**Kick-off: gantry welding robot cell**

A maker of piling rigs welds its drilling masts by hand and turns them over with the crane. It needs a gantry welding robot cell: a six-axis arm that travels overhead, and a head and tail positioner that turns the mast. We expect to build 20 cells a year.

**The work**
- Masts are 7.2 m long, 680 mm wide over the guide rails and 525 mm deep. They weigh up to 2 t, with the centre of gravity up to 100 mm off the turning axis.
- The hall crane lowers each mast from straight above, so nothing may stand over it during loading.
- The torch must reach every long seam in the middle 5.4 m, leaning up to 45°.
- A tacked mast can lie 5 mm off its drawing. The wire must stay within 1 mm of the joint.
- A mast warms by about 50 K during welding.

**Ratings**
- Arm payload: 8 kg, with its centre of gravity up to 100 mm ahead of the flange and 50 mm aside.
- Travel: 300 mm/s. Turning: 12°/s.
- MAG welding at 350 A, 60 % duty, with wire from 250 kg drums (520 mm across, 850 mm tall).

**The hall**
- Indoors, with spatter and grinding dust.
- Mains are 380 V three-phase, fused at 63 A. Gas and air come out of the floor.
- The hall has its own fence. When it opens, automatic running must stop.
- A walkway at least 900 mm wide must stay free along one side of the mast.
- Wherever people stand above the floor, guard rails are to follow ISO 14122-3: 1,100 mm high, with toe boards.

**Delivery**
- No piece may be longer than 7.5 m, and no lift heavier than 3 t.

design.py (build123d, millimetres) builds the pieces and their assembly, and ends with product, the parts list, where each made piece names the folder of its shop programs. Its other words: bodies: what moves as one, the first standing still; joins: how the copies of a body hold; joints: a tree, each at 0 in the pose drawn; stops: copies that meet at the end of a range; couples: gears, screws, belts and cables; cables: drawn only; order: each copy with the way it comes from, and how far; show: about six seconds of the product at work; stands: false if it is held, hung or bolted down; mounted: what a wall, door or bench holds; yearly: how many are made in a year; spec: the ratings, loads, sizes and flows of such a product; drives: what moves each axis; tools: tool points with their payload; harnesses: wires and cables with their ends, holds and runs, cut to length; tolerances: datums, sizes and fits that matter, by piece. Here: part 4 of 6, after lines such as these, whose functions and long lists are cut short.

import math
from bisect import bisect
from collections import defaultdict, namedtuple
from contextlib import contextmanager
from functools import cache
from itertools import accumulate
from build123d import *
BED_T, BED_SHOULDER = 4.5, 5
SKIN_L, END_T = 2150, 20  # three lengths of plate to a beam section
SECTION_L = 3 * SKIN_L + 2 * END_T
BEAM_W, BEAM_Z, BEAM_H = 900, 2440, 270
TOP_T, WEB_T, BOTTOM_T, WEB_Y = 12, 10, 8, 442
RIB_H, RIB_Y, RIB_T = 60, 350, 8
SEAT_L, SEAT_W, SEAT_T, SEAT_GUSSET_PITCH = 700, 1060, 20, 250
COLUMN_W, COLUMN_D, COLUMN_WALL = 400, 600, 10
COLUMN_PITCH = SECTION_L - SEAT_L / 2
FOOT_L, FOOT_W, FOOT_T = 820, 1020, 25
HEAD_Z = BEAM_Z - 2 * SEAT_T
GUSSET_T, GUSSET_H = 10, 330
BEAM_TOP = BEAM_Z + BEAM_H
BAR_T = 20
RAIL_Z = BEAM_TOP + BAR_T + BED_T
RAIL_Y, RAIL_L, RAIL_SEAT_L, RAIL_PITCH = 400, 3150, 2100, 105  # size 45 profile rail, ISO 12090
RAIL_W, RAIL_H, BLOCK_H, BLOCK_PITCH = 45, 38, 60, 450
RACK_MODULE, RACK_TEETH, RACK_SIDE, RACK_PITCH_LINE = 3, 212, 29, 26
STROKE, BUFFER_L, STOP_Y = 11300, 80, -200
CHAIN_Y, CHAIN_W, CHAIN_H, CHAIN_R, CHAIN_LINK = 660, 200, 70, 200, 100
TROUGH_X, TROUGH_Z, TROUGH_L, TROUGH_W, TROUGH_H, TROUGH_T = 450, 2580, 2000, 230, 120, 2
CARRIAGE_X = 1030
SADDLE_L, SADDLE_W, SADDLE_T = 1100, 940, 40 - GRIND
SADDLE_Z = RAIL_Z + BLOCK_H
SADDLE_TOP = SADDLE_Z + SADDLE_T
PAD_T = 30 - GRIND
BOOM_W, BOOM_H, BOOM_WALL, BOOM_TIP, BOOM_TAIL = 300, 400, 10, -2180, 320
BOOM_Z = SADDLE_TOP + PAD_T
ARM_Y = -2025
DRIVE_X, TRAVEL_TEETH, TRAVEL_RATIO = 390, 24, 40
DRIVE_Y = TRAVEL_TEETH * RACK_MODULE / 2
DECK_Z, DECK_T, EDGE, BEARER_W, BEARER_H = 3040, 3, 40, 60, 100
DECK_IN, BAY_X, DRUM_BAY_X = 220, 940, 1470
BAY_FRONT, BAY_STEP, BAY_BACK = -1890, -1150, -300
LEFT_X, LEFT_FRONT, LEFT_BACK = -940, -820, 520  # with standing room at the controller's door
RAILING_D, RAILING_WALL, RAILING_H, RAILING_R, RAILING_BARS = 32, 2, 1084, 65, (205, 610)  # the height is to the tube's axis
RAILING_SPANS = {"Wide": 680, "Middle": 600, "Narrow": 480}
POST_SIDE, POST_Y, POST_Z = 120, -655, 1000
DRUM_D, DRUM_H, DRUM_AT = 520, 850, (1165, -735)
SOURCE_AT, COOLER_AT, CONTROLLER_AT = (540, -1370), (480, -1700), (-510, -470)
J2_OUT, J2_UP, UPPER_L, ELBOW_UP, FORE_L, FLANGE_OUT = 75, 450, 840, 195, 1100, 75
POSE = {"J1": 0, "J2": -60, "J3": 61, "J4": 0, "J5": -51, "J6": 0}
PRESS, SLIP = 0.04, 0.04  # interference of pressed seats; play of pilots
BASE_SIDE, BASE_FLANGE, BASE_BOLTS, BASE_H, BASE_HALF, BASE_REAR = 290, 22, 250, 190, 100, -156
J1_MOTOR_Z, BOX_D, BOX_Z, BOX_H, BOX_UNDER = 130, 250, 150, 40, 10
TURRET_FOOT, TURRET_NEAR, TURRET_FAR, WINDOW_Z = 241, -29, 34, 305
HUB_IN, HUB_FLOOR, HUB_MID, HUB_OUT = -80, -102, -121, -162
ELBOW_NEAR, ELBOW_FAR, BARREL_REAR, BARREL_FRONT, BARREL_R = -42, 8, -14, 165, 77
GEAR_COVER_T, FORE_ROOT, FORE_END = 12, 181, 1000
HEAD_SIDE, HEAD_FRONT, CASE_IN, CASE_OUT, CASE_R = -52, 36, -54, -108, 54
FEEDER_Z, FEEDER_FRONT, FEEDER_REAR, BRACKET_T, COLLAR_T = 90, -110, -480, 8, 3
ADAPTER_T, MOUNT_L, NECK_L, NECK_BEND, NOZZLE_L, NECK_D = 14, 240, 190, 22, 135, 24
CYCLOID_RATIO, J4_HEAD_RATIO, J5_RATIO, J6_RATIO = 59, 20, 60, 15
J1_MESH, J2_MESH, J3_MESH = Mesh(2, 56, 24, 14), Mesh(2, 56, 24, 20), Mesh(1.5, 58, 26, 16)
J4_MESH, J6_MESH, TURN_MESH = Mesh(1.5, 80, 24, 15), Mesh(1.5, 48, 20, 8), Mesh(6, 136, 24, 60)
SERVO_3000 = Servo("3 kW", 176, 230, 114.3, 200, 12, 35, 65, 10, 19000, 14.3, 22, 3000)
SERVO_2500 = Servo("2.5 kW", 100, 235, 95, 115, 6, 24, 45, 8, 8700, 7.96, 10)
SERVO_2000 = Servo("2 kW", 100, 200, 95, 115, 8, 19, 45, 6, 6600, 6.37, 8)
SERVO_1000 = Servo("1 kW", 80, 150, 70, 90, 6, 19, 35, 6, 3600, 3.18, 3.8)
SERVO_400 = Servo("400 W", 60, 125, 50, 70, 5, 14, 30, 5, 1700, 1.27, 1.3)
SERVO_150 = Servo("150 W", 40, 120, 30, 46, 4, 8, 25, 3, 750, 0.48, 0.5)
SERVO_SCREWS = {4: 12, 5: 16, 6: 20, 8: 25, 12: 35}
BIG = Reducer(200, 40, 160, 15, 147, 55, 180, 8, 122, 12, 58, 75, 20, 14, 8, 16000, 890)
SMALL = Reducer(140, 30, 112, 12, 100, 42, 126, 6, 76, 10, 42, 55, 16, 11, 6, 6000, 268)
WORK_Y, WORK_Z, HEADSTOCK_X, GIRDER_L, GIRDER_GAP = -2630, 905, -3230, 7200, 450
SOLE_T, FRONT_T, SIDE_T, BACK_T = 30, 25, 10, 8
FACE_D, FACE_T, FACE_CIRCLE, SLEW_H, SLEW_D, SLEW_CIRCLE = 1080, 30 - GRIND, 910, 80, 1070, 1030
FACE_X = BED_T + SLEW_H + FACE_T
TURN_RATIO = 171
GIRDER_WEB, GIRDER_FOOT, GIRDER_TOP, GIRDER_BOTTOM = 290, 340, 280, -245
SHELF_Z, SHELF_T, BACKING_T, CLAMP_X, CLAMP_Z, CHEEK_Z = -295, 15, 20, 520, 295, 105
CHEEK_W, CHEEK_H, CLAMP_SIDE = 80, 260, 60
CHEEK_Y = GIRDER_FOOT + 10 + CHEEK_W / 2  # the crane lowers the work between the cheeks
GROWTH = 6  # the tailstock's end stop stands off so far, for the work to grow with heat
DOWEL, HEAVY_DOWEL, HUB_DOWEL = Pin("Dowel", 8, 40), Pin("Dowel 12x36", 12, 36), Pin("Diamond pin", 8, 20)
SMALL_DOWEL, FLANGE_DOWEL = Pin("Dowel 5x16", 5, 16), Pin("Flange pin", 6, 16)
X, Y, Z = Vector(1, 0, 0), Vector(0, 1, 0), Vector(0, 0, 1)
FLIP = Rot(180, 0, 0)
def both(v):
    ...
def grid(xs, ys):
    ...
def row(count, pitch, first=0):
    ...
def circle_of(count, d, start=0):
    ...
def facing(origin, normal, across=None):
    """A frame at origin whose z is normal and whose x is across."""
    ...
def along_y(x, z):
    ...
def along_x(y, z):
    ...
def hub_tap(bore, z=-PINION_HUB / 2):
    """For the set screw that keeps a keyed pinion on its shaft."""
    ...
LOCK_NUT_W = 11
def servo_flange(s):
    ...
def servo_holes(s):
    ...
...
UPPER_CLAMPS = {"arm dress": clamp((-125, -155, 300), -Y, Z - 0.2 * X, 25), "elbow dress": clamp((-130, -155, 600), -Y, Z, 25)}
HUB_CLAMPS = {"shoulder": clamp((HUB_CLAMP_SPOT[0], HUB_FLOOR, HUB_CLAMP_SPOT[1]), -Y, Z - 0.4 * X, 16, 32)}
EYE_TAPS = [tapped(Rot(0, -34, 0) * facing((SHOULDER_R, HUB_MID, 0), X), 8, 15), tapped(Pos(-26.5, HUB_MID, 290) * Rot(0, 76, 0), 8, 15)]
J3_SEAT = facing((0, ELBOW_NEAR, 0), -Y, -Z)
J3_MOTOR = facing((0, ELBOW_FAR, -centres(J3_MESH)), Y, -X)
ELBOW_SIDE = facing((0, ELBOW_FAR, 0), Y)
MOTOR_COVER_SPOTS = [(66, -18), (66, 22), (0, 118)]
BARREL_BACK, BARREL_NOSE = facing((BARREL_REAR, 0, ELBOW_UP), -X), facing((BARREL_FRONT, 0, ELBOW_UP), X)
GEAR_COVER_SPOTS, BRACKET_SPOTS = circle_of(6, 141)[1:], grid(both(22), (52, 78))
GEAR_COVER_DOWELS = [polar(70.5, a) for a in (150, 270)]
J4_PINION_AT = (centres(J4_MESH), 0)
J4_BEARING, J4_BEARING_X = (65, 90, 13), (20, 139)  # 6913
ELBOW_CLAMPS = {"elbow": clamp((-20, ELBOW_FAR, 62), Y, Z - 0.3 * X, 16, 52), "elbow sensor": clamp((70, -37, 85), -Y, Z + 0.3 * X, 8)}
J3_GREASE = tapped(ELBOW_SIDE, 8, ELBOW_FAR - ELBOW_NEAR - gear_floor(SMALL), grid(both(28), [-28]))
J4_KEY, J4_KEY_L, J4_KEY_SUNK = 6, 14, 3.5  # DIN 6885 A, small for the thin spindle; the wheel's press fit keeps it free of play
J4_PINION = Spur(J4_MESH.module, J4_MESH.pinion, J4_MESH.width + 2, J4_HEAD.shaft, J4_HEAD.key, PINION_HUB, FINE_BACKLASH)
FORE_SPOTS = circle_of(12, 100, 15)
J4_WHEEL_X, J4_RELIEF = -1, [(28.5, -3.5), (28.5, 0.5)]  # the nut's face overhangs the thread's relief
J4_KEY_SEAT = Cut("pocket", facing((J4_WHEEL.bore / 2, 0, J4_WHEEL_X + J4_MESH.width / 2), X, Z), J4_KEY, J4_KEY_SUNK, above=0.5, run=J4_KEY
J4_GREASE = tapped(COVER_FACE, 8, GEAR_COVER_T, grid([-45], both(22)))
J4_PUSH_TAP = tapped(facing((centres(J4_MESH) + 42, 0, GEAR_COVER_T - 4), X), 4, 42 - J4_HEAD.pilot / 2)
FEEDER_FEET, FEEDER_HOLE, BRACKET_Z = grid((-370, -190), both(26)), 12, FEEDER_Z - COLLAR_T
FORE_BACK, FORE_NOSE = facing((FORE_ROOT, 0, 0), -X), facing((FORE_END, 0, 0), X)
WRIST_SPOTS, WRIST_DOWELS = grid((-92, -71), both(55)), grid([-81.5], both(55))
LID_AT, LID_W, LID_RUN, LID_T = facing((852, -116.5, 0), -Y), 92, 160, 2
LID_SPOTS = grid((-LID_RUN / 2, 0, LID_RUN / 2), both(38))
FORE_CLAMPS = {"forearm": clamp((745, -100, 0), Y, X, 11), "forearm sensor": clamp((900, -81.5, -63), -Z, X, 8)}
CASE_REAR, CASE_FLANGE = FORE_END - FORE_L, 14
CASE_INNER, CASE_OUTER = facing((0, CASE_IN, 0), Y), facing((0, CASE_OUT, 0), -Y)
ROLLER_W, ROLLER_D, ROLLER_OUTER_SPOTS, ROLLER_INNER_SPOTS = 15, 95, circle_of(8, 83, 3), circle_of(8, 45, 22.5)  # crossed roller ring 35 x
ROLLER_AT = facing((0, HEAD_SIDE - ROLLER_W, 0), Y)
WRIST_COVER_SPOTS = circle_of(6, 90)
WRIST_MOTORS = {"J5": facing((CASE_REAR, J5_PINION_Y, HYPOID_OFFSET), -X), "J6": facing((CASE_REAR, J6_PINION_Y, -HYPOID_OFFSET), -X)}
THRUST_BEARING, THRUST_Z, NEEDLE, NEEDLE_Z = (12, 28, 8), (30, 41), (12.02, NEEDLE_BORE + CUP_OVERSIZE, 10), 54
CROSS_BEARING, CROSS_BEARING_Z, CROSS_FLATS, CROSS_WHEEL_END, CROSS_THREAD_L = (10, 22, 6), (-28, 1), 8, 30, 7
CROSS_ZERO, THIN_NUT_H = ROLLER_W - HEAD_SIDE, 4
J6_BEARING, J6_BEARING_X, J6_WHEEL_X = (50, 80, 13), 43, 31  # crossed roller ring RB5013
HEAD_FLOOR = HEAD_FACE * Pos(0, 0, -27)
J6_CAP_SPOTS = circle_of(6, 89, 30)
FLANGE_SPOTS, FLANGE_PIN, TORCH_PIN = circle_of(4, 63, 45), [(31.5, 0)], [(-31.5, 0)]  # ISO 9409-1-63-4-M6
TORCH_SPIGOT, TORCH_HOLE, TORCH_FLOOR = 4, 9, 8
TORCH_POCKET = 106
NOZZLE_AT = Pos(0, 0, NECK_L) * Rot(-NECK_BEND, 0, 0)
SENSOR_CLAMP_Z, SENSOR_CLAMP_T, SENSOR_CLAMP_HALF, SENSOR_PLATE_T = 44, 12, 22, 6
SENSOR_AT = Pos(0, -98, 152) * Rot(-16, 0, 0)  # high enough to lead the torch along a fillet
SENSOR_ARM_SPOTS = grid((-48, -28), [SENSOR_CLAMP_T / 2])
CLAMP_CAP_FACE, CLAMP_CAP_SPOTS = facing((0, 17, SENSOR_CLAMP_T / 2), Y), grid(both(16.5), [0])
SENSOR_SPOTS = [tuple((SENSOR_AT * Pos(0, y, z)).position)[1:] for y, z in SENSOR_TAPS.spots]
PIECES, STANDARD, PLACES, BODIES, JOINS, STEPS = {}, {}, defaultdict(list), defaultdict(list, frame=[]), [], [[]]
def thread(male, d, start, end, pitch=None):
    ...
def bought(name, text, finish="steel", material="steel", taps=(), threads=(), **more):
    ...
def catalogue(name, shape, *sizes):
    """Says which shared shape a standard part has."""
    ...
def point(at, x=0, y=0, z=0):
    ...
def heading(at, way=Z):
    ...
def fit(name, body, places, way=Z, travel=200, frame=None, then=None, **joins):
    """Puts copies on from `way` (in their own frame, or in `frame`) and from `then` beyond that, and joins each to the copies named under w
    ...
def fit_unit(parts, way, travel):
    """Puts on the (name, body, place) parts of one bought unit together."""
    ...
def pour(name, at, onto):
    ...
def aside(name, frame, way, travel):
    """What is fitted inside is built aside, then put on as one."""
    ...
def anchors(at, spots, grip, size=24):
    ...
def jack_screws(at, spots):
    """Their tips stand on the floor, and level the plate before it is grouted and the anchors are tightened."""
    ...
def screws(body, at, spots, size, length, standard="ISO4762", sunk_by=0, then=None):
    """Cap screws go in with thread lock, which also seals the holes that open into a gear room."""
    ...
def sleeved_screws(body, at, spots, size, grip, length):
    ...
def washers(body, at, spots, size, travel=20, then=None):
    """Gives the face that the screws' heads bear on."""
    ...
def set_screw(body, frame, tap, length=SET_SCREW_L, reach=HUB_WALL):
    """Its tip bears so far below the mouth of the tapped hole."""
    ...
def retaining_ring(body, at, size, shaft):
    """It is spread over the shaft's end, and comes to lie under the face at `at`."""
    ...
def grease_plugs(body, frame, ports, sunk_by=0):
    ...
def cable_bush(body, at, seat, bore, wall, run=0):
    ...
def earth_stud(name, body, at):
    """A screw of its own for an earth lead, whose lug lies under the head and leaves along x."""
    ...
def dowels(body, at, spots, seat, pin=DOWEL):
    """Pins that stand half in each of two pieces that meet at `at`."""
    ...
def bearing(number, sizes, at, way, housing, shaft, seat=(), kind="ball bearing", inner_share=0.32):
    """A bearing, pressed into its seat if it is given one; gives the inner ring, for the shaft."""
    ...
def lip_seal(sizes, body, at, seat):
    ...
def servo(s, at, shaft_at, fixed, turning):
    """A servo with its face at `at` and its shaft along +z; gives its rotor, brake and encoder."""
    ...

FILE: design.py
def servo_screws(s, at, body):
    screws(body, at * FLIP * Pos(0, 0, servo_flange(s)), [(x, -y) for x, y in servo_holes(s)], s.screw, SERVO_SCREWS[s.screw])


HOLDS = {}


def clamps(body, frame, table):
    for hold, c in table.items():
        name = catalogue(f"Cable clamp {c.bore}x{c.height}", cable_clamp, c.bore, c.height)
        bought(name, f"hinged cable clamp for {c.bore} mm, cushioned, on an M6 post", "zinc steel", threads=[thread(True, 6, (0, 0, 0), (0, 0, -7))])
        HOLDS[hold] = {"by": fit(name, body, frame * c.at, Z, 20)[0], "at": point(frame * c.at, z=c.height), "along": heading(frame * c.at, X)}


def clocked(at, toward, turn):
    """The frame turned about its z until its x lies `turn` degrees past the point `toward`."""
    x, y, _ = (at.inverse() * toward).position
    return at * Rot(0, 0, math.degrees(math.atan2(y, x)) + turn)


Motor = namedtuple("Motor", "servo at rotor brake encoder")
MOTORS = {}


def geared_servo(axis, s, at, shaft_at, fixed, pinion, pinion_at, tap, travel=60):
    """A servo whose pinion is keyed on and held by a set screw before it goes in."""
    with aside(f"{axis} motor", at, -Z, travel):
        MOTORS[axis] = Motor(s, at, *servo(s, at, shaft_at, fixed, f"{axis} rotor"))
        fit(pinion, f"{axis} rotor", pinion_at, Z, s.reach, frame=at)
        set_screw(f"{axis} rotor", pinion_at, tap)
    servo_screws(s, at, fixed)


def hypoid_drive(axis, at, case):
    """The sleeve is screwed in with thread lock until the pair has 150 N of preload; the servo only slides onto its key."""
    fixed, turning = "forearm", f"{axis} rotor"
    fit("Needle bearing", fixed, at * Pos(0, 0, NEEDLE_Z), -Z, 70, press=case)
    with aside(f"{axis} pinion shaft", at, -Z, 95):
        pinion = fit(f"{axis} hypoid pinion", turning, at)
        for z, way in zip(THRUST_Z, (-Z, Z)):
            JOINS.append([*pinion, *bearing(7001, THRUST_BEARING, at * Pos(0, 0, z), way, fixed, turning, kind="angular contact ball bearing"), "press"])
    fit("Thrust sleeve", fixed, at, -Z, 40)
    MOTORS[axis] = Motor(SERVO_150, at, *servo(SERVO_150, at, at, fixed, turning))
    servo_screws(SERVO_150, at, fixed)


def gearhead_drive(axis, g, text, grams, at, shaft_at, fixed, gear):
    """A gearhead with its pinion, then its servo."""
    title, back = axis.capitalize(), at * gearhead_back(g)
    case, output, sun = (catalogue(f"{title} gearhead {part}", shape, g) for part, shape in (("case", gearhead_case), ("output", gearhead_output), ("input", gearhead_input)))
    bought(case, text, "aluminium", taps=[gearhead_taps(g)], grams=0.6 * grams)
    bought(output, text, grams=0.37 * grams)
    bought(sun, text)
    with aside(f"{axis} gearhead", at, -Z, g.reach + 10):
        _, shaft, socket = fit_unit([(case, fixed, at), (output, f"{axis} pinion", shaft_at), (sun, f"{axis} rotor", back * Pos(0, 0, g.length))], Z, 100)
        pinion_at = shaft_at * Pos(0, 0, g.reach - gear.width)
        fit(f"{title} pinion", f"{axis} pinion", pinion_at, Z, gear.width + gear.hub + 5, press=[] if gear.hub else shaft)
        if gear.hub:
            set_screw(f"{axis} pinion", pinion_at, hub_tap(gear.bore))
    length = 5 * round((g.flange + 1.4 * g.screw) / 5) if g.screw > 5 else 16
    screws(fixed, at * FLIP * Pos(0, 0, g.flange), circle_of(4, g.circle, 45), g.screw, length)
    MOTORS[axis] = Motor(g.servo, back, *servo(g.servo, back, back, fixed, f"{axis} rotor"))
    JOINS.append([*MOTORS[axis].rotor, *socket, "press"])  # the gearhead's own clamping hub grips the shaft
    servo_screws(g.servo, back, fixed)


def cycloidal(axis, r, at, output_at, cased, driven, wheel, wheel_at, tap=None):
    """A hollow reducer with its cable tube and its keyed input wheel, which a set screw in `tap` or a ring keeps on; the case is screwed to the body `cased`."""
    # The faces of reducers, servos and gear covers are sealed with liquid gasket
    text = f"hollow cycloidal reducer, size {r.outer}, {CYCLOID_RATIO}:1, {r.torque} N m, with angular contact main bearings"
    case, output, crank = (catalogue(f"Reducer {r.outer} {part}", shape, r) for part, shape in (("case", reducer_case), ("output", reducer_output), ("input", reducer_input)))
    bought(case, text, grams=0.4 * r.grams)
    bought(output, text, "blackened steel", taps=[output_taps(r)], grams=0.54 * r.grams)
    bought(crank, text, grams=0.06 * r.grams)
    with aside(f"{axis} reducer", at, Z, 140):
        _, flange, hub = fit_unit([(case, cased, at), (output, driven, output_at), (crank, f"{axis} input", at)], Z, 100)
        fit(f"{axis} cable tube", driven, output_at * Pos(0, 0, r.height) * FLIP, -Z, 170, press=flange)
        fit(HUB_DOWEL.name, driven, clocked(output_at * Pos(*output_pin(r)[0], r.height), output_at, 0), Z, 30, press=flange)
        fit(wheel, f"{axis} input", wheel_at, -Z, 100)
        if tap:
            set_screw(f"{axis} input", wheel_at, tap)
        else:
            retaining_ring(f"{axis} input", wheel_at * Pos(0, 0, r.gear - r.seat), r.hub, hub)
    screws(cased, at * Pos(0, 0, r.flange - r.screw - 1), case_holes(r), r.screw, r.flange + 5)


WORLD = Pos()


def upright(x, y, z, outward, up=Z):
    """The place of a gusset whose heel is at x, y, z."""
    return facing((x, y, z), outward.cross(up), outward) * Pos(0, 0, -GUSSET_T / 2)


def build_column(x):
    with aside(f"column at {x:.0f}", WORLD, Z, 200):
        foot = fit("Column foot", "frame", Pos(x, 0, 0))
        tube = fit("Column tube" if x else "Middle tube", "frame", Pos(x, 0, FOOT_T), weld=foot)
        head = fit("End head" if x else "Middle head", "frame", Pos(x, 0, HEAD_Z), weld=tube)
        for z, up, end, lengthwise in ((FOOT_T, Z, foot, "Column"), (HEAD_Z, -Z, head, "Short" if x else "Long")):
            fit("Column gusset", "frame", [upright(x + u, s * COLUMN_D / 2, z, Y * s, up) for u, s in grid(both(150), both(1))], X, weld=tube + end)
            fit(f"{lengthwise} gusset", "frame", [upright(x + s * COLUMN_W / 2, v, z, X * s, up) for v, s in grid(both(160), both(1))], X, weld=tube + end)
    earth_stud(f"Column {round(x / COLUMN_PITCH) + 2}", "frame", Pos(x, 0, 0) * FOOT_EARTH)
    jack_screws(Pos(x, 0, 0), FOOT_JACKS)
    return foot + anchors(Pos(x, 0, 0), ANCHOR_SPOTS, FOOT_T)


def lying(x, y, z):
    """The place of a flat bar that lies along x on the level z."""
    return facing((x, y, z + BAR_T / 2), X)


def build_beam_section(side):
    """Gives the beds that are to be cast on it: name, place and the bars beneath."""
    start = min(0, side * SECTION_L)
    skins = row(3, SKIN_L, start + END_T)
    with aside("left beam" if side < 0 else "right beam", WORLD, Z, 400):
        tops, webs, bottoms, walls, seats, beds = [], {-1: [], 1: []}, [], [], {}, []
        for x in skins:
            tops += fit("Beam top", "frame", Pos(x, 0, BEAM_TOP - TOP_T), weld=tops[-1:])
        for x, top in zip(skins, tops):
            fit("Beam rib", "frame", [facing((x, y + RIB_T / 2, BEAM_TOP - TOP_T - RIB_H), -Y) for y in both(RIB_Y)], -Y, weld=[top])
        for x, top in zip(skins, tops):
            walls.append(fit("Diaphragm", "frame", [facing((x + u, 0, BEAM_Z + BOTTOM_T), X) for u in row(3, 740, 330)], -Y, weld=[top]))
        for k, s in grid(range(3), both(1)):
            at = facing((skins[k], s * (WEB_Y - WEB_T / 2) + WEB_T / 2, BEAM_Z + BOTTOM_T), -Y)
            webs[s] += fit("Beam web", "frame", at, Y * s, frame=WORLD, weld=[tops[k], *walls[k], *webs[s][-1:]])
        for k, x in enumerate(skins):
            bottoms += fit("Beam bottom", "frame", Pos(x, 0, BEAM_Z), -Z, weld=[webs[-1][k], webs[1][k], *bottoms[-1:]])
        for k, way, x, seat_x in ((0, -Z, start, start + SEAT_L / 2), (2, Z, start + SECTION_L - END_T, start + SECTION_L - SEAT_L / 2)):
            fit("Beam end", "frame", facing((x, 0, BEAM_Z), X), way, weld=[tops[k], bottoms[k], webs[-1][k], webs[1][k]])
            seat = seats[seat_x] = fit("Beam seat", "frame", Pos(seat_x, 0, BEAM_Z - SEAT_T), -Z, weld=[bottoms[k]])
            for s in both(1):
                fit("Seat gusset", "frame", [upright(u, s * WEB_Y, BEAM_Z, Y * s) for u in row(3, SEAT_GUSSET_PITCH, seat_x - SEAT_GUSSET_PITCH)], X, weld=[*seat, webs[s][k]])
        first = min(0, side * 3 * RAIL_SEAT_L)
        for y in both(RAIL_Y):
            bars = [fit("Rail seat", "frame", lying(x, y, BEAM_TOP), Y, weld=[top])[0] for x, top in zip(row(3, RAIL_SEAT_L, first), tops)]
            beds.append(("Rail bed", Pos(first, y, RAIL_Z - BED_T), bars))
        bars = [fit("Rack seat", "frame", lying(x, RACK_SCREW_Y - 5, BEAM_TOP), Y, weld=[top])[0] for x, top in zip(rack_starts(side), tops)]
        bars += fit("End rack seat", "frame", lying(min(0, side * round(RACK_START)), RACK_SCREW_Y - 5, BEAM_TOP), Y, weld=[tops[1 - side]])
        beds.append(("Rack bed", Pos(0, RACK_SCREW_Y, RAIL_Z - BED_T) * Rot(0, 0, 90 - 90 * side), bars))
        outer = [tops[side + 1]]
        fit("End stop", "frame", Pos(side * (STOP_X + 20), STOP_Y, BEAM_TOP) * Rot(0, 0, 90 - 90 * side), weld=outer)
        fit("Limit flag", "frame", Pos(side * (STROKE / 2 + 10) + SWITCH_AT[0], SWITCH_AT[1], BEAM_TOP), weld=outer)
        for x, z in ((x + u, z) for x, z in TROUGHS if x * side > 0 for u, v in TROUGH_SPOTS[::2]):
            fit("Trough arm", "frame", facing((x, WEB_Y, z - TROUGH_ARM.h / 2), Y, -X), weld=[webs[1][int((x - skins[0]) // SKIN_L)]])
    for x, spots in grid((start + SEAT_L / 2, start + SECTION_L - SEAT_L / 2), (SEAT_SPOTS[::2], SEAT_SPOTS[1::2])):
        screws("frame", Pos(x, 0, BEAM_Z), spots, 20, 40)
    for x, seat in seats.items():
        dowels("frame", Pos(x, 0, BEAM_Z - SEAT_T), SEAT_DOWELS, seat, HEAVY_DOWEL)
    return beds


STOP_X = STROKE / 2 + SADDLE_L / 2 + BUFFER_L
# Beyond the chain's fixed end the troughs lie one chain higher, for its upper run to glide on
TROUGHS = [(x, TROUGH_Z + CHAIN_H * (x < TROUGH_X)) for x in row(6, TROUGH_L, TROUGH_X - 3 * TROUGH_L)]
CARRIAGE = Pos(CARRIAGE_X, 0, 0)


def build_track(beds):
    screws("frame", facing((END_T, 0, BEAM_Z), X), SPLICE_SPOTS, 16, 60, "ISO4017")
    fit("Splice nut", "frame", [facing((-END_T, y, BEAM_Z + z), -X) for y, z in SPLICE_SPOTS], Z, 30)
    for bed in beds:
        pour(*bed)
    for s in both(1):  # the rails bridge the beam's splice, and no two of their joints lie abreast
        rails = ["Short guide rail", *["Guide rail"] * 3, "Medium guide rail"][::s]
        for name, x in zip(rails, accumulate((RAIL_LENGTHS[name] for name in rails), initial=-2 * RAIL_L)):
            fit(name, "frame", Pos(x, s * RAIL_Y, RAIL_Z))
            screws("frame", Pos(x, s * RAIL_Y, RAIL_Z + RAIL_H - 17), grid(rail_spots(RAIL_LENGTHS[name]), [0]), 12, 40)
    for x in rack_starts(-1) + rack_starts(1):
        length = fit("Rack", "frame", Pos(x, 0, RAIL_Z))
        screws("frame", Pos(x, RACK_SCREW_Y, RAIL_Z + RACK_SIDE - 9), grid(RACK_SPOTS, [0]), 8, 35)
        dowels("frame", Pos(x, RACK_SCREW_Y, RAIL_Z), grid(RACK_DOWELS, [0]), length)  # reamed through rack and seat, once the pitch across each joint is set
    fit("End rack", "frame", Pos(-RACK_START, 0, RAIL_Z))
    screws("frame", Pos(-RACK_START, RACK_SCREW_Y, RAIL_Z + RACK_SIDE - 9), grid(END_RACK_HOLES, [0]), 8, 35)
    for x, y in BLOCK_SPOTS:
        fit("Guide block", "carriage", CARRIAGE * Pos(x, y, RAIL_Z), X, 2 * RAIL_L - CARRIAGE_X - x + 100)
    fit("Buffer", "frame", [facing((s * STOP_X, STOP_Y, SADDLE_Z + 20), X * -s) for s in both(1)], Z, 30)
    for x, z in TROUGHS:
        fit("Chain trough", "frame", Pos(x, CHAIN_Y, z))
        screws("frame", Pos(x, CHAIN_Y, z + TROUGH_T), TROUGH_SPOTS, 6, 12)
    pins = [facing((x, CHAIN_Y + y, CHAIN_Z + z), Y) for (x, z), y in grid(chain_pins(), both(CHAIN_W / 2 - 6))]
    fit_unit([("Energy chain", "frame", Pos(0, CHAIN_Y, CHAIN_Z)), *(("Chain pin", "frame", at) for at in pins)], Z, 200)
    screws("frame", Pos(TROUGH_X, CHAIN_Y, TROUGH_Z) * FLIP, CHAIN_SPOTS, 6, 8)
    clamps("frame", Pos(0, CHAIN_Y, CHAIN_Z), CHAIN_CLAMPS)
    clamps("frame", Pos(0, 0, FOOT_T), COLUMN_CLAMPS)


def build_railing(kind, x, y, turn, deck):
    at, span = CARRIAGE * Pos(x, y, DECK_Z) * Rot(0, 0, turn), RAILING_SPANS[kind]
    with aside(f"railing at {x}, {y}", WORLD, Z, 200):
        post = fit("Railing post", "carriage", at)
        bars = fit(f"{kind} bar", "carriage", [at * facing((0, 0, z), X * s, Z) for z, s in grid(RAILING_BARS, both(1))], weld=post)
        hoop = fit(f"{kind} hoop", "carriage", at, Z, RAILING_H, weld=post + bars)
    JOINS.extend([copy, *deck, "weld"] for copy in hoop + post)


def build_deck(side, bearers, edges, joists, floor):
    """Bearers welded to the cantilever, a frame of square tube on them, and the floor plate."""
    z = DECK_Z - DECK_T - EDGE / 2
    under = {y: fit(f"{kind} bearer", "carriage", CARRIAGE * facing((side * BOOM_W / 2, y, z - (EDGE + BEARER_H) / 2), X * side, Z), weld=["Cantilever-1"]) for kind, y in bearers}
    members = []
    for name, x, y in joists:
        end = y + EDGES[name].length
        members.append((x, y, end, *fit(name, "carriage", CARRIAGE * facing((x, y, z), Y, -X), Y, weld=[b[0] for v, b in under.items() if y < v < end])))
    rim = []
    for name, x, y in edges:
        met = [copy for u, y0, y1, copy in members if x < u < x + EDGES[name].length and (y + EDGE / 2 == y0 or y - EDGE / 2 == y1)]
        rim += fit(name, "carriage", CARRIAGE * facing((x, y, z), X), Y, weld=met)
    return fit(floor, "carriage", CARRIAGE * Pos(0, 0, DECK_Z - DECK_T), weld=rim + [m[3] for m in members])

def build_carriage():
    body, half = "carriage", EDGE // 2
    with aside("saddle", WORLD, Z, 200):
        saddle = fit("Saddle", body, CARRIAGE * Pos(0, 0, SADDLE_Z))
        post = fit("Tow post", body, CARRIAGE * Pos(*TOW_AT, SADDLE_TOP), weld=saddle)
        fit("Tow plate", body, CARRIAGE * Pos(*TOW_AT, TOW_Z), weld=post)
        link_at = CARRIAGE * Pos(TOW_AT[0], CHAIN_Y, END_LINK_Z)
        fit("Chain end link", body, link_at, -Z)
        screws(body, link_at * Pos(0, 0, END_LINK_T + 10), END_LINK_TAPS.spots, 6, 16)
        clamps(body, link_at, TOW_CLAMPS)
    screws(body, CARRIAGE * Pos(0, 0, SADDLE_TOP), SADDLE_SCREWS, 12, 55)
    dowels(body, CARRIAGE * Pos(0, 0, SADDLE_TOP), BOOM_DOWELS, saddle)
    at = CARRIAGE * Pos(DRIVE_X, DRIVE_Y, SADDLE_TOP)
    rolled = math.degrees((CARRIAGE_X + DRIVE_X - RACK_START) % (math.pi * RACK_MODULE) / DRIVE_Y)
    gearhead_drive("travel", TRAVEL_HEAD, f"planetary gearbox, size 142, {TRAVEL_RATIO}:1", 14000, at * Rot(0, 0, 90) * FLIP,
                   at * Rot(0, 0, 180 / TRAVEL_TEETH - 90 - rolled) * FLIP, body, TRAVEL_PINION)
    push_at = CARRIAGE * Pos(*PUSH_AT, SADDLE_TOP)
    fit("Push block", body, push_at, Y, 60)
    screws(body, push_at * Pos(0, 0, PUSH_BLOCK.length), PUSH_SPOTS, 8, 30)
    set_screw(body, push_at, PUSH_TAP, 30, PUSH_AT[1] + PUSH_BLOCK.h / 2 - DRIVE_Y - TRAVEL_HEAD.side / 2)
    fit("Limit switch", body, CARRIAGE * Pos(*SWITCH_AT, SADDLE_TOP), Z, 70)
    fit("Rack oiler", body, CARRIAGE * Pos(*OILER_AT, SADDLE_TOP), Z, 75)
    shelf_at, drum_at = CARRIAGE * Pos(0, POST_Y, POST_Z), CARRIAGE * Pos(*DRUM_AT, DECK_Z)
    hook_at = CARRIAGE * Pos(*BALANCER_AT, DECK_Z - DECK_T - EDGE - BALANCER_PAD.length)
    with aside("cantilever", WORLD, Z, 150):
        boom = fit("Cantilever", body, CARRIAGE * CANTILEVER_AT)
        fit("Cantilever foot", body, CARRIAGE * Pos(0, 0, SADDLE_TOP), -Z, weld=boom)
        fit("Arm pad", body, BASE * Pos(0, 0, -PAD_T), weld=boom)
        fit("Cantilever cover", body, [CARRIAGE * facing((0, BOOM_TIP, BOOM_Z), -Y), CARRIAGE * facing((0, BOOM_TAIL, BOOM_Z), Y, -X)], weld=boom)
        post = fit("Cleaner post", body, shelf_at, -Z, weld=boom)
        fit("Cleaner shelf", body, shelf_at * Pos(0, 0, -10), -Z, weld=post)
        deck = build_deck(1, [("Short", -1700), ("Long", -1020), ("Long", -420)],
                          [("Bay edge", DECK_IN, BAY_FRONT + half), ("Deck edge", DECK_IN, BAY_STEP + half), ("Deck edge", DECK_IN, BAY_BACK - half)],
                          [("Bay joist", x, BAY_FRONT + EDGE) for x in (DECK_IN + half, BAY_X - half)]
                          + [("Deck joist", x, BAY_STEP + EDGE) for x in (DECK_IN + half, 700, 1100, DRUM_BAY_X - half)], "Deck plate")
        fit("Drum chock", body, [drum_at * Rot(0, 0, a) * Pos((DRUM_D + DRUM_CHOCK.w) / 2 + 4, 0) for a in row(4, 90, 45)], weld=deck)
        fit("Balancer pad", body, hook_at, -Z, weld=["Bay edge-1"])
        left = build_deck(-1, [("Short", -700), ("Short", -200), ("Short", 160)], [("Bay edge", LEFT_X, y) for y in (LEFT_FRONT + half, LEFT_BACK - half)],
                          [("Controller joist", x, LEFT_FRONT + EDGE) for x in (LEFT_X + half, (LEFT_X - DECK_IN) / 2, -DECK_IN - half)], "Controller deck")
        for panel in (("Wide", 580, BAY_FRONT + half, 0), ("Middle", BAY_X - half, -1505, 90), ("Narrow", 1190, BAY_STEP + half, 0),
                      ("Wide", DRUM_BAY_X - half, -715, 90), ("Middle", 1125, BAY_BACK - half, 0), ("Narrow", 510, BAY_BACK - half, 0)):
            build_railing(*panel, deck)
        for panel in (("Wide", -580, LEFT_FRONT + half, 0), ("Wide", LEFT_X + half, -395, 90), ("Narrow", LEFT_X + half, 222, 90), ("Wide", -580, LEFT_BACK - half, 0)):
            build_railing(*panel, left)
        for board, x, y, out, floor in (("Bay", 580, BAY_FRONT, -Y, deck), ("Bay", BAY_X, -1520, X, deck), ("Step", 1210, BAY_STEP, -Y, deck),
                                        ("Drum", DRUM_BAY_X, -725, X, deck), ("Step", 1210, BAY_BACK, Y, deck), ("Bay", 580, BAY_BACK, Y, deck),
                                        ("Bay", -580, LEFT_FRONT, -Y, left), ("Controller", LEFT_X, -150, -X, left), ("Bay", -580, LEFT_BACK, Y, left)):
            fit(f"{board} toe board", body, CARRIAGE * facing((x, y, DECK_Z), out, Z.cross(out)), weld=floor)
    screws(body, CARRIAGE * Pos(0, 0, BOOM_Z), BOOM_SPOTS, 20, 60)
    clamps(body, CARRIAGE, BOOM_CLAMPS)
    earth_stud("Carriage", body, CARRIAGE * BOOM_EARTH)
    clamps(body, shelf_at, POST_CLAMPS)
    for name, spot, feet in (("Power source", SOURCE_AT, SOURCE_FEET), ("Water cooler", COOLER_AT, COOLER_FEET), ("Controller", CONTROLLER_AT, CONTROLLER_FEET)):
        fit(name, body, CARRIAGE * Pos(*spot, DECK_Z), Z, 1100)
        screws(body, CARRIAGE * Pos(*spot, DECK_Z - DECK_T) * FLIP, feet, 8, 16, sunk_by=EDGE, then=X * math.copysign(900, spot[0]))
    drum = fit("Wire drum", body, drum_at, Z, 1100, rests=deck)
    fit("Drum hood", body, drum_at * Pos(0, 0, DRUM_H), rests=drum)
    fit("Spring balancer", body, hook_at * Rot(0, 0, 30), -Z, 20)
    fit("Torch cleaner", body, shelf_at * Pos(*CLEANER_AT))
    box = shelf_at * Pos(*BUTTON_AT)
    fit_unit([("Stop box", body, box), ("Stop button", body, box * facing((60, 0, 195), X))], Z, 200)
    for spot, feet in ((CLEANER_AT, CLEANER_FEET), (BUTTON_AT, BUTTON_FEET)):
        screws(body, shelf_at * Pos(*spot, -10) * FLIP, feet, 8, 25)


BASE = CARRIAGE * Pos(0, ARM_Y, BOOM_Z - PAD_T) * Rot(0, 180, 0)
TURRET = BASE * Rot(0, 0, POSE["J1"])
UPPER = TURRET * Pos(J2_OUT, 0, J2_UP) * Rot(0, POSE["J2"], 0)
ELBOW = UPPER * Pos(0, 0, UPPER_L) * Rot(0, POSE["J3"], 0)
FORE = ELBOW * Pos(0, 0, ELBOW_UP) * Rot(POSE["J4"], 0, 0)
CASE = FORE * Pos(FORE_L, 0, 0)
HEAD = CASE * Rot(0, POSE["J5"], 0)
FLANGE = HEAD * Rot(POSE["J6"], 0, 0) * along_x(0, 0)
NECK = FLANGE * Pos(0, 0, FLANGE_OUT + ADAPTER_T + MOUNT_L)


def build_base():
    body = "carriage"
    base = fit("Arm base", body, BASE)
    lip_seal((BIG.tube, BIG.tube + 14, 7), body, BASE * J1_SEAL_AT, base)
    grease_plugs(body, BASE, J1_DRAINS)
    grease_plugs(body, BASE, J1_GREASE, sunk_by=2)
    for bore, spot in CABLE_WAYS.items():
        cable_bush(body, BASE * REAR_FACE * Pos(*spot), base, bore, 15)
    cycloidal("J1", BIG, BASE * J1_SEAT, TURRET * J1_SEAT, body, "turret", "J1 crown wheel", BASE * Pos(0, 0, J1_MOTOR_Z), CROWN_TAP)  # its thrust goes into the shoulder
    pinion = clocked(BASE * along_y(0, J1_MOTOR_Z), BASE * J1_SEAT, 180 / J1_MESH.pinion)
    geared_servo("J1", SERVO_1000, BASE * J1_MOTOR * FLIP, pinion * Pos(0, 0, BASE_HALF) * FLIP, body, "J1 bevel pinion", pinion, J1_PINION_TAP, 70)
    clamps(body, BASE, BASE_CLAMPS)
    fit("Base socket", body, BASE * SOCKET_AT)
    screws(body, BASE * SOCKET_AT * Pos(0, 0, 4), SOCKET_SPOTS, 4, 12)


def build_battery_box():
    body, at = "carriage", BASE * BOX_SEAT
    fit("Battery box", body, at)
    screws(body, at * Pos(0, 0, 15), BOX_SPOTS, 6, 25)
    fit("Encoder board", body, at * Pos(0, 0, BOARD_Z))
    screws(body, at * Pos(0, 0, BOARD_Z + 1.6), BOARD_SPOTS, 3, 8)


def spur_joint(axis, r, mesh, s, seat, output_at, motor, housing, cased, driven):
    lip_seal((r.tube, r.tube + 14, 7), cased, seat * Pos(0, 0, -gear_floor(r)), housing)
    cycloidal(axis, r, seat, output_at, cased, driven, f"{axis} wheel", seat * Pos(0, 0, -r.sink - 2 - r.gear))
    shaft = clocked(motor * FLIP, seat, 180 / mesh.pinion)
    geared_servo(axis, s, motor * FLIP, shaft, cased, f"{axis} pinion", shaft * Pos(0, 0, s.reach - mesh.width - 2), hub_tap(s.shaft))


def fasten_hub(name, length):
    z, _, r = HUBS[name]
    at = UPPER * facing((0, HUB_FLOOR, z), -Y)
    fit(f"{name} ring", "upper arm", at, Z, 70)
    screws("upper arm", at * Pos(0, 0, HUB_RING_T), hub_spots(r), r.out_screw, length)


def build_shoulder():
    turret = fit("Turret", "turret", TURRET)
    screws("turret", TURRET * Pos(0, 0, TURRET_SCREW_Z), TURRET_SPOTS, 12, 40)
    clamps("turret", TURRET, TURRET_CLAMPS)
    grease_plugs("turret", TURRET, J2_GREASE)
    spur_joint("J2", BIG, J2_MESH, SERVO_2500, TURRET * J2_SEAT, UPPER * facing((0, TURRET_NEAR, 0), -Y), TURRET * J2_MOTOR, turret, "turret", "upper arm")
    fit("Upper arm", "upper arm", UPPER, -Y, 60)
    fasten_hub("Shoulder", 40)
    clamps("upper arm", UPPER, UPPER_CLAMPS | HUB_CLAMPS)
    fit("Eye bolt M8", "upper arm", [UPPER * tap.at for tap in EYE_TAPS], Z, 20)


def build_elbow():
    body, spindle_at = "elbow", FORE * along_x(0, 0)
    with aside("elbow", ELBOW, Y, 100):
        housing = fit("Elbow housing", body, ELBOW)
        clamps(body, ELBOW, ELBOW_CLAMPS)
        grease_plugs(body, ELBOW, J3_GREASE)
        spur_joint("J3", SMALL, J3_MESH, SERVO_1000, ELBOW * J3_SEAT, UPPER * facing((0, ELBOW_NEAR, UPPER_L), -Y), ELBOW * J3_MOTOR, housing, body, "upper arm")
        rings = [bearing(6913, J4_BEARING, spindle_at * Pos(0, 0, x), way, body, "forearm", housing)[0] for x, way in zip(J4_BEARING_X, (-Z, Z))]
        lip_seal((75, 90, 10), body, ELBOW * BARREL_NOSE, housing)
        with aside("forearm", FORE, X, 220):
            fit("Forearm", "forearm", FORE)
            clamps("forearm", FORE, FORE_CLAMPS)
            spindle = fit("J4 spindle", "forearm", spindle_at, -Z, press=rings)
            screws("forearm", spindle_at * Pos(0, 0, 173.5) * FLIP, FORE_SPOTS, 5, 20)
        fit("J4 spacer", "forearm", spindle_at * Pos(0, 0, J4_WHEEL_X + J4_MESH.width), -Z, 60)
        fit("J4 key", "forearm", spindle_at * J4_KEY_SEAT.at * Pos(0, 0, -J4_KEY_SUNK), Z, 8, then=Vector(heading(spindle_at)) * -60)
        fit("J4 wheel", "forearm", spindle_at * Pos(0, 0, J4_WHEEL_X), -Z, 60, press=spindle)
        fit("Lock nut", "forearm", spindle_at * Pos(0, 0, J4_WHEEL_X - LOCK_NUT_W), -Z, 40)
        cover_at = ELBOW * BARREL_BACK
        dowels(body, cover_at, GEAR_COVER_DOWELS, housing, SMALL_DOWEL)  # reamed through cover and empty housing, with a mandrel in both bores
        cover = fit("Gear cover", body, cover_at, Z, 40)
        screws(body, cover_at * Pos(0, 0, 6), GEAR_COVER_SPOTS, 5, 16)
        grease_plugs(body, cover_at, J4_GREASE)
        lip_seal((58, 72, 7), body, cover_at * Pos(0, 0, GEAR_COVER_T - 1), cover)
        at = cover_at * Pos(*J4_PINION_AT, GEAR_COVER_T) * FLIP
        gearhead_drive("J4", J4_HEAD, f"planetary gearbox, size 60, {J4_HEAD_RATIO}:1", 1400, at, clocked(at, spindle_at, 180 / J4_MESH.pinion), body, J4_PINION)
        set_screw(body, cover_at, J4_PUSH_TAP, 16, J4_PUSH_TAP.depth + SLIP / 2)
    fasten_hub("Elbow", 35)


def build_wrist():
    body, wheel_at, can = "forearm", HEAD * ROLLER_AT * FLIP, HEAD * along_x(0, 0)
    cross, shaft_at = "J6 cross shaft", HEAD * facing((0, -CROSS_ZERO, 0), -Y) * Rot(0, 0, 180 / J6_MESH.pinion)
    dowels(body, FORE * FORE_NOSE, WRIST_DOWELS, ["Forearm-1"], SMALL_DOWEL)  # reamed through the empty case's flange, once J5 is set to cross J4
    with aside("wrist", FORE, X, 150):
        case = fit("Wrist case", body, CASE)
        fit_unit([("Roller outer ring", body, CASE * ROLLER_AT), ("Roller inner ring", "wrist", HEAD * ROLLER_AT)], Z, 30)
        screws(body, CASE * ROLLER_AT * Pos(0, 0, ROLLER_W - 5), ROLLER_OUTER_SPOTS, 4, 16)
        with aside("wrist head", HEAD, Y, 60):
            lip_seal((45, 52, 4), "wrist", HEAD * HEAD_FLOOR, fit("Wrist head", "wrist", HEAD))
            with aside("J6 spindle", HEAD, X, 40):
                flange = fit("Tool flange", "flange", FLANGE)
                dowels("flange", FLANGE * Pos(0, 0, FLANGE_OUT), FLANGE_PIN, flange, FLANGE_DOWEL)
                with aside("J6 seal", can, -Z, 70):
                    lip_seal((55, 65, 5), "wrist", can * Pos(0, 0, 63), fit("J6 retainer", "wrist", can))
                ring = bearing("RB5013", J6_BEARING, can * Pos(0, 0, J6_BEARING_X), -Z, "wrist", "flange", kind="preloaded crossed roller bearing", inner_share=0.5)
                JOINS.append([*flange, *ring, "press"])
                fit("J6 lock nut", "flange", FLANGE * Pos(0, 0, J6_BEARING_X - LOCK_NUT_W), -Z, 45)
                fit("J6 housing", "wrist", can, -Z, 55, press=["Bearing RB5013 outer ring-1"])
                fit("J6 bevel wheel", "flange", FLANGE, -Z, 40, press=flange)
                fit("J6 shim", "wrist", can * Pos(0, 0, HEAD_FRONT), -Z, 40)
            screws("wrist", can * Pos(0, 0, 59), J6_CAP_SPOTS, 4, 30)
        with aside("cross shaft", wheel_at, Z, 90):
            shaft = fit("J6 bevel shaft", cross, shaft_at * Pos(0, 0, -CROSS_ZERO))  # its head stands on the anvil
            near, far = (wheel_at * Pos(0, 0, z) for z in CROSS_BEARING_Z)
            JOINS.append([*shaft, *bearing(6900, CROSS_BEARING, near, Z, "wrist", cross), "press"])
            fit("Cross shaft spacer", cross, near * Pos(0, 0, CROSS_BEARING[2]), Z, 60)
            fit("J5 hypoid wheel", "wrist", wheel_at, Z, 60)
            JOINS.append([*shaft, *bearing(6900, CROSS_BEARING, far, Z, "wrist", cross), "press"])
            fit("J5 shim", "wrist", wheel_at, -Z, 50)
        screws("wrist", wheel_at * Pos(0, 0, 3), ROLLER_INNER_SPOTS, 4, 25)
        fit("Cross shaft shim", cross, far * Pos(0, 0, CROSS_BEARING[2]), Z, 40)
        fit("J6 hypoid wheel", cross, shaft_at, Z, 40)
        fit("Cross shaft nut, thread lock", cross, washers(cross, shaft_at * Pos(0, 0, CROSS_WHEEL_END), [(0, 0)], 8), Z, 20)
        for axis, seat in WRIST_MOTORS.items():
            hypoid_drive(axis, CASE * seat * FLIP * Rot(0, 0, 90), case)
        fit("Wrist cover", body, CASE * CASE_OUTER, Z, 20)
        screws(body, CASE * CASE_OUTER * Pos(0, 0, 4), WRIST_COVER_SPOTS, 4, 12)
    screws(body, FORE * FORE_NOSE * Pos(0, 0, CASE_FLANGE), WRIST_SPOTS, 5, 25)


def build_torch():
    body, face = "flange", FLANGE * Pos(0, 0, FLANGE_OUT)
    fit("Feeder bracket", "elbow", ELBOW, -X, 60)
    screws("elbow", ELBOW * BARREL_BACK * Pos(0, 0, GEAR_COVER_T + BRACKET_T), BRACKET_SPOTS, 6, 20)
    under = ELBOW * Pos(0, 0, BRACKET_Z - BRACKET_T) * FLIP  # the feeder's drive block and the torch are at weld potential, and no metal joins either to the arm
    fit("Insulating bush M8", "elbow", [at * Pos(x, y) for at in (ELBOW * Pos(0, 0, BRACKET_Z), under) for x, y in FEEDER_FEET], Z, 20)
    fit("Wire feeder", "elbow", ELBOW)
    screws("elbow", washers("elbow", under * Pos(0, 0, COLLAR_T), FEEDER_FEET, 8), FEEDER_FEET, 8, 30)
    fit("Torch insulator", body, face, Z, 30)
    mount_at = face * Pos(0, 0, ADAPTER_T)
    with aside("torch", face, Z, 60):
        mount, _, _ = fit_unit([("Torch mount", body, mount_at), ("Torch neck", body, NECK), ("Gas nozzle", body, NECK * NOZZLE_AT)], Z, 60)
        dowels(body, mount_at * FLIP, TORCH_PIN, mount, FLANGE_DOWEL)
    for spot in FLANGE_SPOTS:
        floor, outward = mount_at * Pos(0, 0, TORCH_FLOOR), Vector(heading(face, Vector(spot))) * 40
        fit("Insulating cup M6", body, floor * Pos(*spot), Z, TORCH_POCKET - 12, then=outward)
        screws(body, washers(body, floor * Pos(0, 0, COLLAR_T), [spot], 6, TORCH_POCKET - 12, outward), [spot], 6, 35)
    side = NECK * facing((SENSOR_CLAMP_HALF, 0, 0), X)
    fit("Sensor clamp", body, NECK * Pos(0, 0, SENSOR_CLAMP_Z), -Y, 60, clamp=["Torch neck-1"])
    fit("Clamp cap", body, NECK * Pos(0, 0, SENSOR_CLAMP_Z), Y, 60, clamp=["Torch neck-1"])
    screws(body, NECK * Pos(0, 0, SENSOR_CLAMP_Z) * CLAMP_CAP_FACE, CLAMP_CAP_SPOTS, 4, 25)
    fit("Sensor plate", body, side, Z, 40)
    screws(body, side * Pos(0, SENSOR_CLAMP_Z, SENSOR_PLATE_T), SENSOR_ARM_SPOTS, 5, 16)
    fit("Seam sensor", body, NECK * SENSOR_AT, -X, 60)
    screws(body, side * Pos(0, 0, SENSOR_PLATE_T), SENSOR_SPOTS, 5, 16)


def close_arm():
    fit("Base plug", "carriage", BASE * SOCKET_AT, Z, 40)
    screws("carriage", BASE * SOCKET_AT * Pos(0, 0, HOOD_Z + 5), LOCK_SPOTS, 4, 12)
    at = BASE * BOX_SEAT * Pos(0, 0, BOX_H)
    fit("Dome cover", "carriage", at, Z, 60)
    sleeved_screws("carriage", at, DOME_SPOTS, 6, 7, 16)
    for name, (z, radius, _) in HUBS.items():
        at = UPPER * facing((0, HUB_OUT, z), -Y)
        fit(f"{name} cap", "upper arm", at, Z, 30)
        sleeved_screws("upper arm", at, cap_spots(radius), 4, 4, 12)
    fit("Motor cover", "elbow", ELBOW * ELBOW_SIDE, Z, 170)
    sleeved_screws("elbow", ELBOW * ELBOW_SIDE, MOTOR_COVER_SPOTS, 4, 4, 12)
    fit("Forearm lid", "forearm", FORE * LID_AT, Z, 20)
    screws("forearm", FORE * LID_AT * Pos(0, 0, LID_T), LID_SPOTS, 4, 10)


HEADSTOCK = Pos(HEADSTOCK_X, WORK_Y, 0)
TAILSTOCK = HEADSTOCK * Pos(GIRDER_L + 2 * GIRDER_GAP, 0, 0) * Rot(0, 0, 180)


def build_stock(name, at):
    front_at, ring_at = at * facing((-FRONT_T, 0, 0), X), at * facing((BED_T, 0, WORK_Z), X)
    with aside(name, WORLD, Z, 200):
        sole = fit("Stock sole", "frame", at)
        front = fit("Stock front", "frame", front_at, Y, weld=sole)
        sides = []
        for s in both(1):
            side_at = at * facing((0, s * (SIDE_Y - SIDE_T / 2) + SIDE_T / 2, SOLE_T), -Y)
            sides += fit("Stock side", "frame", side_at, Y, weld=sole + front)
            fit("Lifting pad", "frame", side_at * Pos(*LIFT_AT, -s * SIDE_T), Z * -s, weld=sides[-1:])
        wall = fit("Stock back", "frame", at * BACK_AT, weld=sides)
        fit("Stock top", "frame", at * Pos(0, 0, SOLE_T + SIDE_H), weld=sides + front)
        for s, side in zip(both(1), sides):
            fit("Side gusset", "frame", [at * upright(x, s * SIDE_Y, SOLE_T, Y * s) for x in row(3, -280, -70)], X, weld=[*sole, side])
        fit("Front gusset", "frame", [at * upright(0, y, SOLE_T, X) for y in (*both(200), *both(410))], X, weld=sole + front)
    jack_screws(at, SOLE_JACKS)
    studs = anchors(at, SOLE_SPOTS, SOLE_T)
    pour("Ring bed", ring_at * Pos(0, 0, -BED_T), front)
    earth_stud(name.capitalize(), "frame", at * SOLE_EARTH)
    seat_at = ring_at * Pos(0, 0, SLEW_H)
    with aside(f"{name} ring", ring_at, Z, 100):  # the gear ring lies on the anvil, so the balls take none of the press's force
        _, gear_ring = fit_unit([("Slewing outer ring", "frame", ring_at), ("Slewing gear ring", "work", ring_at * Rot(0, 0, -90))], Z, 100)
        dowels("work", seat_at, RING_DOWELS, gear_ring, HEAVY_DOWEL)
    screws("frame", ring_at * Pos(0, 0, SLEW_H - 27), SLEW_SPOTS, 16, 80, sunk_by=30)
    if at is HEADSTOCK:
        drive_at = front_at * Pos(0, PINION_Z)
        gearhead_drive("turn", TURN_HEAD, f"cycloidal reducer with output shaft, {TURN_RATIO}:1, 1570 N m", 62000, drive_at, drive_at * Rot(0, 0, -90), "frame", TURN_PINION)
        fit("Earth brush", "frame", front_at * Pos(*BRUSH_AT, FRONT_T))
        screws("frame", front_at * Pos(*BRUSH_AT, FRONT_T + 8), BRUSH_SPOTS, 8, 25)
    clamps("frame", at, SOLE_CLAMPS if at is HEADSTOCK else TAIL_CLAMPS)
    clamps("frame", at * BACK_AT, {f"{name} stop": STOP_CLAMP})
    cable_bush("frame", at * BACK_AT * Pos(0, OUTLET_UP, BACK_T), wall, OUTLET_D, BACK_T, OUTLET_RUN)
    box = at * BACK_AT * Pos(0, STOP_UP, BACK_T)
    fit_unit([("Stock stop box", "frame", box), ("Stop button", "frame", box * Pos(0, 0, STOP_BOX_H))], Z, 50)
    screws("frame", box * Pos(0, 0, 4), STOP_LUGS, 6, 12)
    with aside(f"{name} faceplate", ring_at, Z, 200):
        faceplate = fit("Faceplate", "work", seat_at)
        dowels("work", seat_at * Pos(0, 0, FACE_T), CRADLE_DOWELS, faceplate)
    screws("work", seat_at * Pos(0, 0, FACE_T - 17), FACE_SPOTS, 16, 40, sunk_by=17)
    build_cradle(name, at * Pos(FACE_X, 0, WORK_Z))
    return sole + studs


JAW_POSTS = [Pos(CLAMP_X, s * CHEEK_Y, SHELF_Z) * Rot(0, 0, 90 - 90 * s) for s in both(1)]
STOP_BLOCK_AT = Pos(GIRDER_GAP - FACE_X - JAW_REACH - STOP_BLOCK.w / 2, 30 - GIRDER_FOOT, SHELF_Z)

def build_cradle(name, cradle):
    """Shelf and cheeks are one weldment, open at the top, which stays on the faceplate."""
    face_at, under = cradle * along_x(0, 0), SHELF_Z - SHELF_T
    feet = [face_at * Pos(0, CHEEK_Z) * Rot(0, 0, 90 - 90 * s) for s in both(1)]
    with aside(f"{name} cradle", cradle, X, 200):
        back = fit("Cradle back", "work", face_at)
        shelf = fit("Cradle shelf", "work", cradle * Pos(0, 0, under), X, weld=back)
        fit("Cradle rib", "work", [cradle * upright(BACKING_T, y, under, X) for y in (*both(200), *both(385))], X, weld=back + shelf)
        fit("Cradle front", "work", cradle * facing((815, 0, under), X), -Y, weld=shelf)
        fit("Packer", "work", cradle * facing((CLAMP_X, -PACKER.length / 2, SHELF_Z + PACKER.h / 2), Y), frame=cradle, weld=shelf)
        fit("Stop block", "work", cradle * STOP_BLOCK_AT, weld=shelf)
        fit("Side stop", "work", [cradle * Pos(700, y, SHELF_Z) for y in both(CHEEK_Y + (SIDE_STOP.h - CHEEK_W) / 2)], weld=shelf)
        for s, foot_at, post_at in zip(both(1), feet, JAW_POSTS):
            post = fit("Jaw post", "work", cradle * post_at, weld=shelf)
            cheek = fit("Cheek", "work", foot_at * Pos(CHEEK_Y, 0, BACKING_T), frame=cradle, weld=post)
            fit("Cheek foot", "work", foot_at, -Z, weld=cheek)
            fit("Cheek cap", "work", foot_at * Pos(0, 0, BACKING_T + CHEEK.length), weld=cheek)
            fit("Clamp post", "work", cradle * Pos(CLAMP_X, s * CHEEK_Y, CHEEK_Z + CHEEK_H / 2), weld=cheek)
    screws("work", face_at * Pos(0, 0, BACKING_T), CRADLE_SPOTS, 20, 45, then=-Z * 250)
    for foot_at in feet:
        screws("work", foot_at * Pos(0, 0, BACKING_T), CHEEK_SPOTS, 20, 45)
    for k, post_at in enumerate(JAW_POSTS):
        side_jaw(f"{name} jaw {k + 1}", cradle * post_at, *JAW_POST_CUTS)


def side_jaw(name, post_at, tap):
    """A screw whose pad stands still on the work's guide rail while it is tightened; its nut locks it."""
    mouth = post_at * tap.at
    rail = mouth * Pos(0, 0, -tap.depth - JAW_REACH)
    with aside(name, mouth, Z, JAW_SCREW_L):
        fit("Thrust screw", "work", rail * Pos(0, 0, THRUST_FLOOR))
        fit("Jaw nut", "work", mouth, Z, JAW_SCREW_L)
    fit("Thrust pad", "work", rail, -Z, JAW_REACH)


def end_jaw(name, block_at, tap, short):
    """A bolt that is run up to the work's end and locked by its nut."""
    mouth = block_at * tap.at
    with aside(name, mouth, Z, JAW_SCREW_L):
        screws("work", mouth * Pos(0, 0, JAW_SCREW_L - tap.depth - JAW_REACH + short), [(0, 0)], JAW_D, JAW_SCREW_L, "ISO4017")
        fit("Jaw nut", "work", mouth, -Z, JAW_SCREW_L)


def clamp_girder(name, at):
    cradle = at * Pos(FACE_X, 0, WORK_Z)
    end_jaw(f"{name} end stop", cradle * STOP_BLOCK_AT, *STOP_BLOCK_CUTS, short=GROWTH * (at is TAILSTOCK))
    bar_at = cradle * facing((CLAMP_X, -CLAMP_BAR.length / 2, CLAMP_Z + CLAMP_SIDE / 2), Y, -X)
    top = bar_at * CLAMP_BAR_TOP
    fit("Pressure strip", "work", cradle * facing((CLAMP_X, -PRESSURE_STRIP.length / 2, GIRDER_TOP + PRESSURE_STRIP.h / 2), Y, -X), Y)
    fit("Clamp bar", "work", bar_at, Y)
    fit("Eye bolt M16", "work", top, Z, 35)
    screws("work", washers("work", top, grid(both(CHEEK_Y), [0]), 20), grid(both(CHEEK_Y), [0]), 20, 100, "ISO4017")
    screws("work", top * Pos(0, 0, GIRDER_TOP + PRESSURE_STRIP.h + JAW_SCREW_L - CLAMP_Z - CLAMP_SIDE), grid(CLAMP_SPOTS, [0]), 24, JAW_SCREW_L, "ISO4017")


def build_desk():
    desk, _ = fit_unit([("Operator desk", "frame", DESK_AT), ("Desk stop button", "frame", DESK_AT * Pos(*DESK_BUTTON, DESK_H))], Z, 200)
    studs = anchors(DESK_AT, DESK_FEET, DESK_PLINTH, 12)
    fit("Teach pendant", "frame", DESK_AT * Pos(70, 0, DESK_H), rests=desk)
    return desk + studs


def close_stock(at):
    fit("Stock hatch", "frame", at * BACK_AT * Pos(0, HATCH_UP, BACK_T))
    screws("frame", at * BACK_AT * Pos(0, HATCH_UP, BACK_T + DECK_T), HATCH_SPOTS, 8, 12)


# ---------------------------------------------------------------- Order of assembly

ANCHORED = [copy for x in (-COLUMN_PITCH, 0, COLUMN_PITCH) for copy in build_column(x)]
build_track(build_beam_section(-1) + build_beam_section(1))
ANCHORED += build_stock("headstock", HEADSTOCK) + build_stock("tailstock", TAILSTOCK)
fit("Girder", "work", HEADSTOCK * Pos(GIRDER_GAP, 0, WORK_Z), Z, 650, rests=["Packer-1", "Packer-2"])
clamp_girder("headstock", HEADSTOCK)
clamp_girder("tailstock", TAILSTOCK)
build_carriage()
dowels("carriage", BASE, ARM_DOWELS, ["Arm pad-1"])
with aside("arm base", BASE, Z, 200):
    build_base()
screws("carriage", BASE * Pos(0, 0, BASE_FLANGE), ARM_SPOTS, 16, 45)
build_battery_box()
build_shoulder()
build_elbow()
build_wrist()
build_torch()
close_arm()
ANCHORED += build_desk() + fit("Tail duct", "frame", TAIL_DUCT_AT) + fit("Floor duct", "frame", DUCT_AT)
close_stock(HEADSTOCK)
close_stock(TAILSTOCK)


# ---------------------------------------------------------------- Wiring
# Supply rails
#   380 V three-phase, 55 A: hall mains, fused there at 63 A > the desk's lockable isolator, which cuts off the whole cell.
#   380 V three-phase, 35 A: the desk's 40 A breaker > energy chain > power source, which feeds the water cooler (1 A).
#   380 V three-phase, 20 A: the desk's 25 A breaker > energy chain > controller's breaker > two contactors > eight servo amplifiers.
#   200 V servo power: travel 11 A, J2 13 A, turn 17 A, J1 and J3 6 A, J4 2.8 A, J5 and J6 1.2 A; three times that for seconds.
#   24 V, 8 A, from the controller: the eight brakes (two cores of each motor cable), limit switch, torch cleaner, seam sensor, desk, pendant.
#   5 V, 1 A, from the controller: the encoders; the arm's six hang on the encoder board, whose 3.6 V cell keeps their turn counts.
#   Weld current, 350 A at 60 % duty (270 A lasting), in 70 mm2, and 50 mm2 beside the torch's water hoses:
#     source > feeder > torch cable > arc > work > faceplate > earth brush > source.
# Each column and stock has its own lead to the foundation's earth; the carriage has one to the controller.
# The arm's motors are reached by the robot cable and the base socket; travel and turn have cables of their own.
# Five stop buttons (desk, pendant, both stocks, cleaner shelf) lie in series on two channels, which drop both contactors and the brake supply.
# The hall's fence and light curtain go to the desk's guard input; with that open, only the pendant's enabling switch lets the axes move.
# The source runs the feeder, on the controller's link.

HARNESSES = []
Feed = namedtuple("Feed", "mm2 amps plugs")
FEEDS = {SERVO_3000: Feed(4, 17, ("M23 6", "M12 8")), SERVO_2500: Feed(2.5, 13, ("M17 6", "M12 8")), SERVO_2000: Feed(2.5, 11, ("M17 6", "M12 8")),
         SERVO_1000: Feed(1, 6, ("M17 6", "M12 8")), SERVO_400: Feed(0.5, 2.8, ("M17 6", "M12 8")), SERVO_150: Feed(0.34, 1.2, ("M12 power 6", "M8 6"))}
BOARD, WELD_AMPS = "Encoder board-1", 270
ARM_WIRED, CELL_WIRED = "Seam sensor-1", "Floor duct-1"


def end(on, by, at, **more):
    return {"on": on, "by": by, "at": point(at), "out": heading(at), "row": heading(at, X), "fitted_in_place": True, **more}


def unit_ends(name, sockets, label, **plugs):
    return {f"{label} {socket.replace('_', ' ')}": end(f"{name}-1", by, PLACES[name][0] * sockets[socket], keyed="coded inserts") for socket, by in plugs.items()}


def motor_ends(axis):
    m = MOTORS[axis]
    return {f"{axis} {part}": end(*on, by, m.at * socket, keyed="coded inserts")
            for part, on, by, socket in zip(("motor", "encoder"), (m.encoder if m.servo is SERVO_150 else m.brake, m.encoder), FEEDS[m.servo].plugs, servo_sockets(m.servo))}


def board_ends(*refs):
    return {f"board {ref}": {"board": BOARD, "ref": ref, "keyed": "numbered sleeves"} for ref in refs}


def lead(kind, d, start, to, amps=0):
    return {"kind": kind, "d": d, "from": start, "to": to, **({"amps": amps} if amps else {})}


def cable(kind, d, start, to, cores, first=1):
    """Cores are (net, colour, amps), pin to pin."""
    return {**lead(kind, d, start, to), "cores": [[net, str(pin), str(pin), colour, amps] for pin, (net, colour, amps) in enumerate(cores, first)]}


def motor_cores(axis):
    amps = FEEDS[MOTORS[axis].servo].amps
    return [*((f"{axis} {phase}", colour, amps) for phase, colour in zip("UVW", ("brown", "black", "grey"))), ("PE", "green-yellow", 0),
            (f"{axis} brake", "red", 0.5), ("0V", "blue", 0.5)]


def motor_cable(axis, start, d):
    return cable(f"6x{FEEDS[MOTORS[axis].servo].mm2} screened chain cable", d, start, f"{axis} motor", motor_cores(axis))


def motor_wires(axis, start, first=1):
    """Single fine-stranded wires, which bear the twist in the hollow shafts."""
    sizes = [FEEDS[MOTORS[axis].servo].mm2] * 4 + [0.34] * 2
    return [[net, f"{start}.{first + k}", f"{axis} motor.{k + 1}", f"{sizes[k]} mm2 {colour} flex", amps] for k, (net, colour, amps) in enumerate(motor_cores(axis))]


def encoder_cable(axis, start, mm2=0.14, d=5):
    pair = f"SD{axis.removeprefix('J')}"
    cores = [("+5V", "red", 0.1), ("GND", "black", 0.1), (f"{pair}A", "white", 0.02), (f"{pair}B", "blue", 0.02), ("VBAT", "orange", 0.001), ("GND", "grey", 0.001)]
    return cable(f"6x{mm2} screened robot cable, twisted pairs", d, start, f"{axis} encoder", cores)


def mains_cable(size, d, start, to, amps):
    return cable(f"{size} chain cable", d, start, to, [("L1", "brown", amps), ("L2", "black", amps), ("L3", "grey", amps), ("PE", "green-yellow", 0)])


def led(frame, *spots):
    return [point(frame, *spot) for spot in spots]


def span(start, to, length, points=(), **more):
    return {"via": [start, length, *points, to], **more}


def breakout(name, frame, at, along):
    HOLDS[name] = {"at": point(frame, *at), "along": heading(frame, along)}


def chain_span(name):
    return span(f"{name} fixed", f"{name} towed", 6490, chain=True)


def duct_span(name, lane, duct="Floor duct", bar=DUCT):
    for mouth, z in (("in", 0), ("out", bar.length)):
        breakout(f"{name} {mouth}", PLACES[duct][0], (-lane, 8, z), Z)
    return {**span(f"{name} out", f"{name} in", bar.length + 5, cover="sleeve"), "in": f"{duct}-1"}


def hall(x, y=600):
    """Where a service comes out of the floor, behind the middle column."""
    return {"by": "open", "at": [x, y, 20], "out": [0, 0, 1]}


def desk_ends(**plugs):
    return unit_ends("Operator desk", DESK_SOCKETS, "desk", **plugs)


def stock_stop(number):
    return end(f"Stock stop box-{number}", "M12 4", PLACES["Stock stop box"][number - 1] * FLIP)


def stop_cable(loop, start, to):
    return cable("4x0.34 cable", 5, start, to, [(f"{loop} {net}", colour, 0.1) for net, colour in (("1A", "brown"), ("1B", "white"), ("2A", "blue"), ("2B", "black"))])
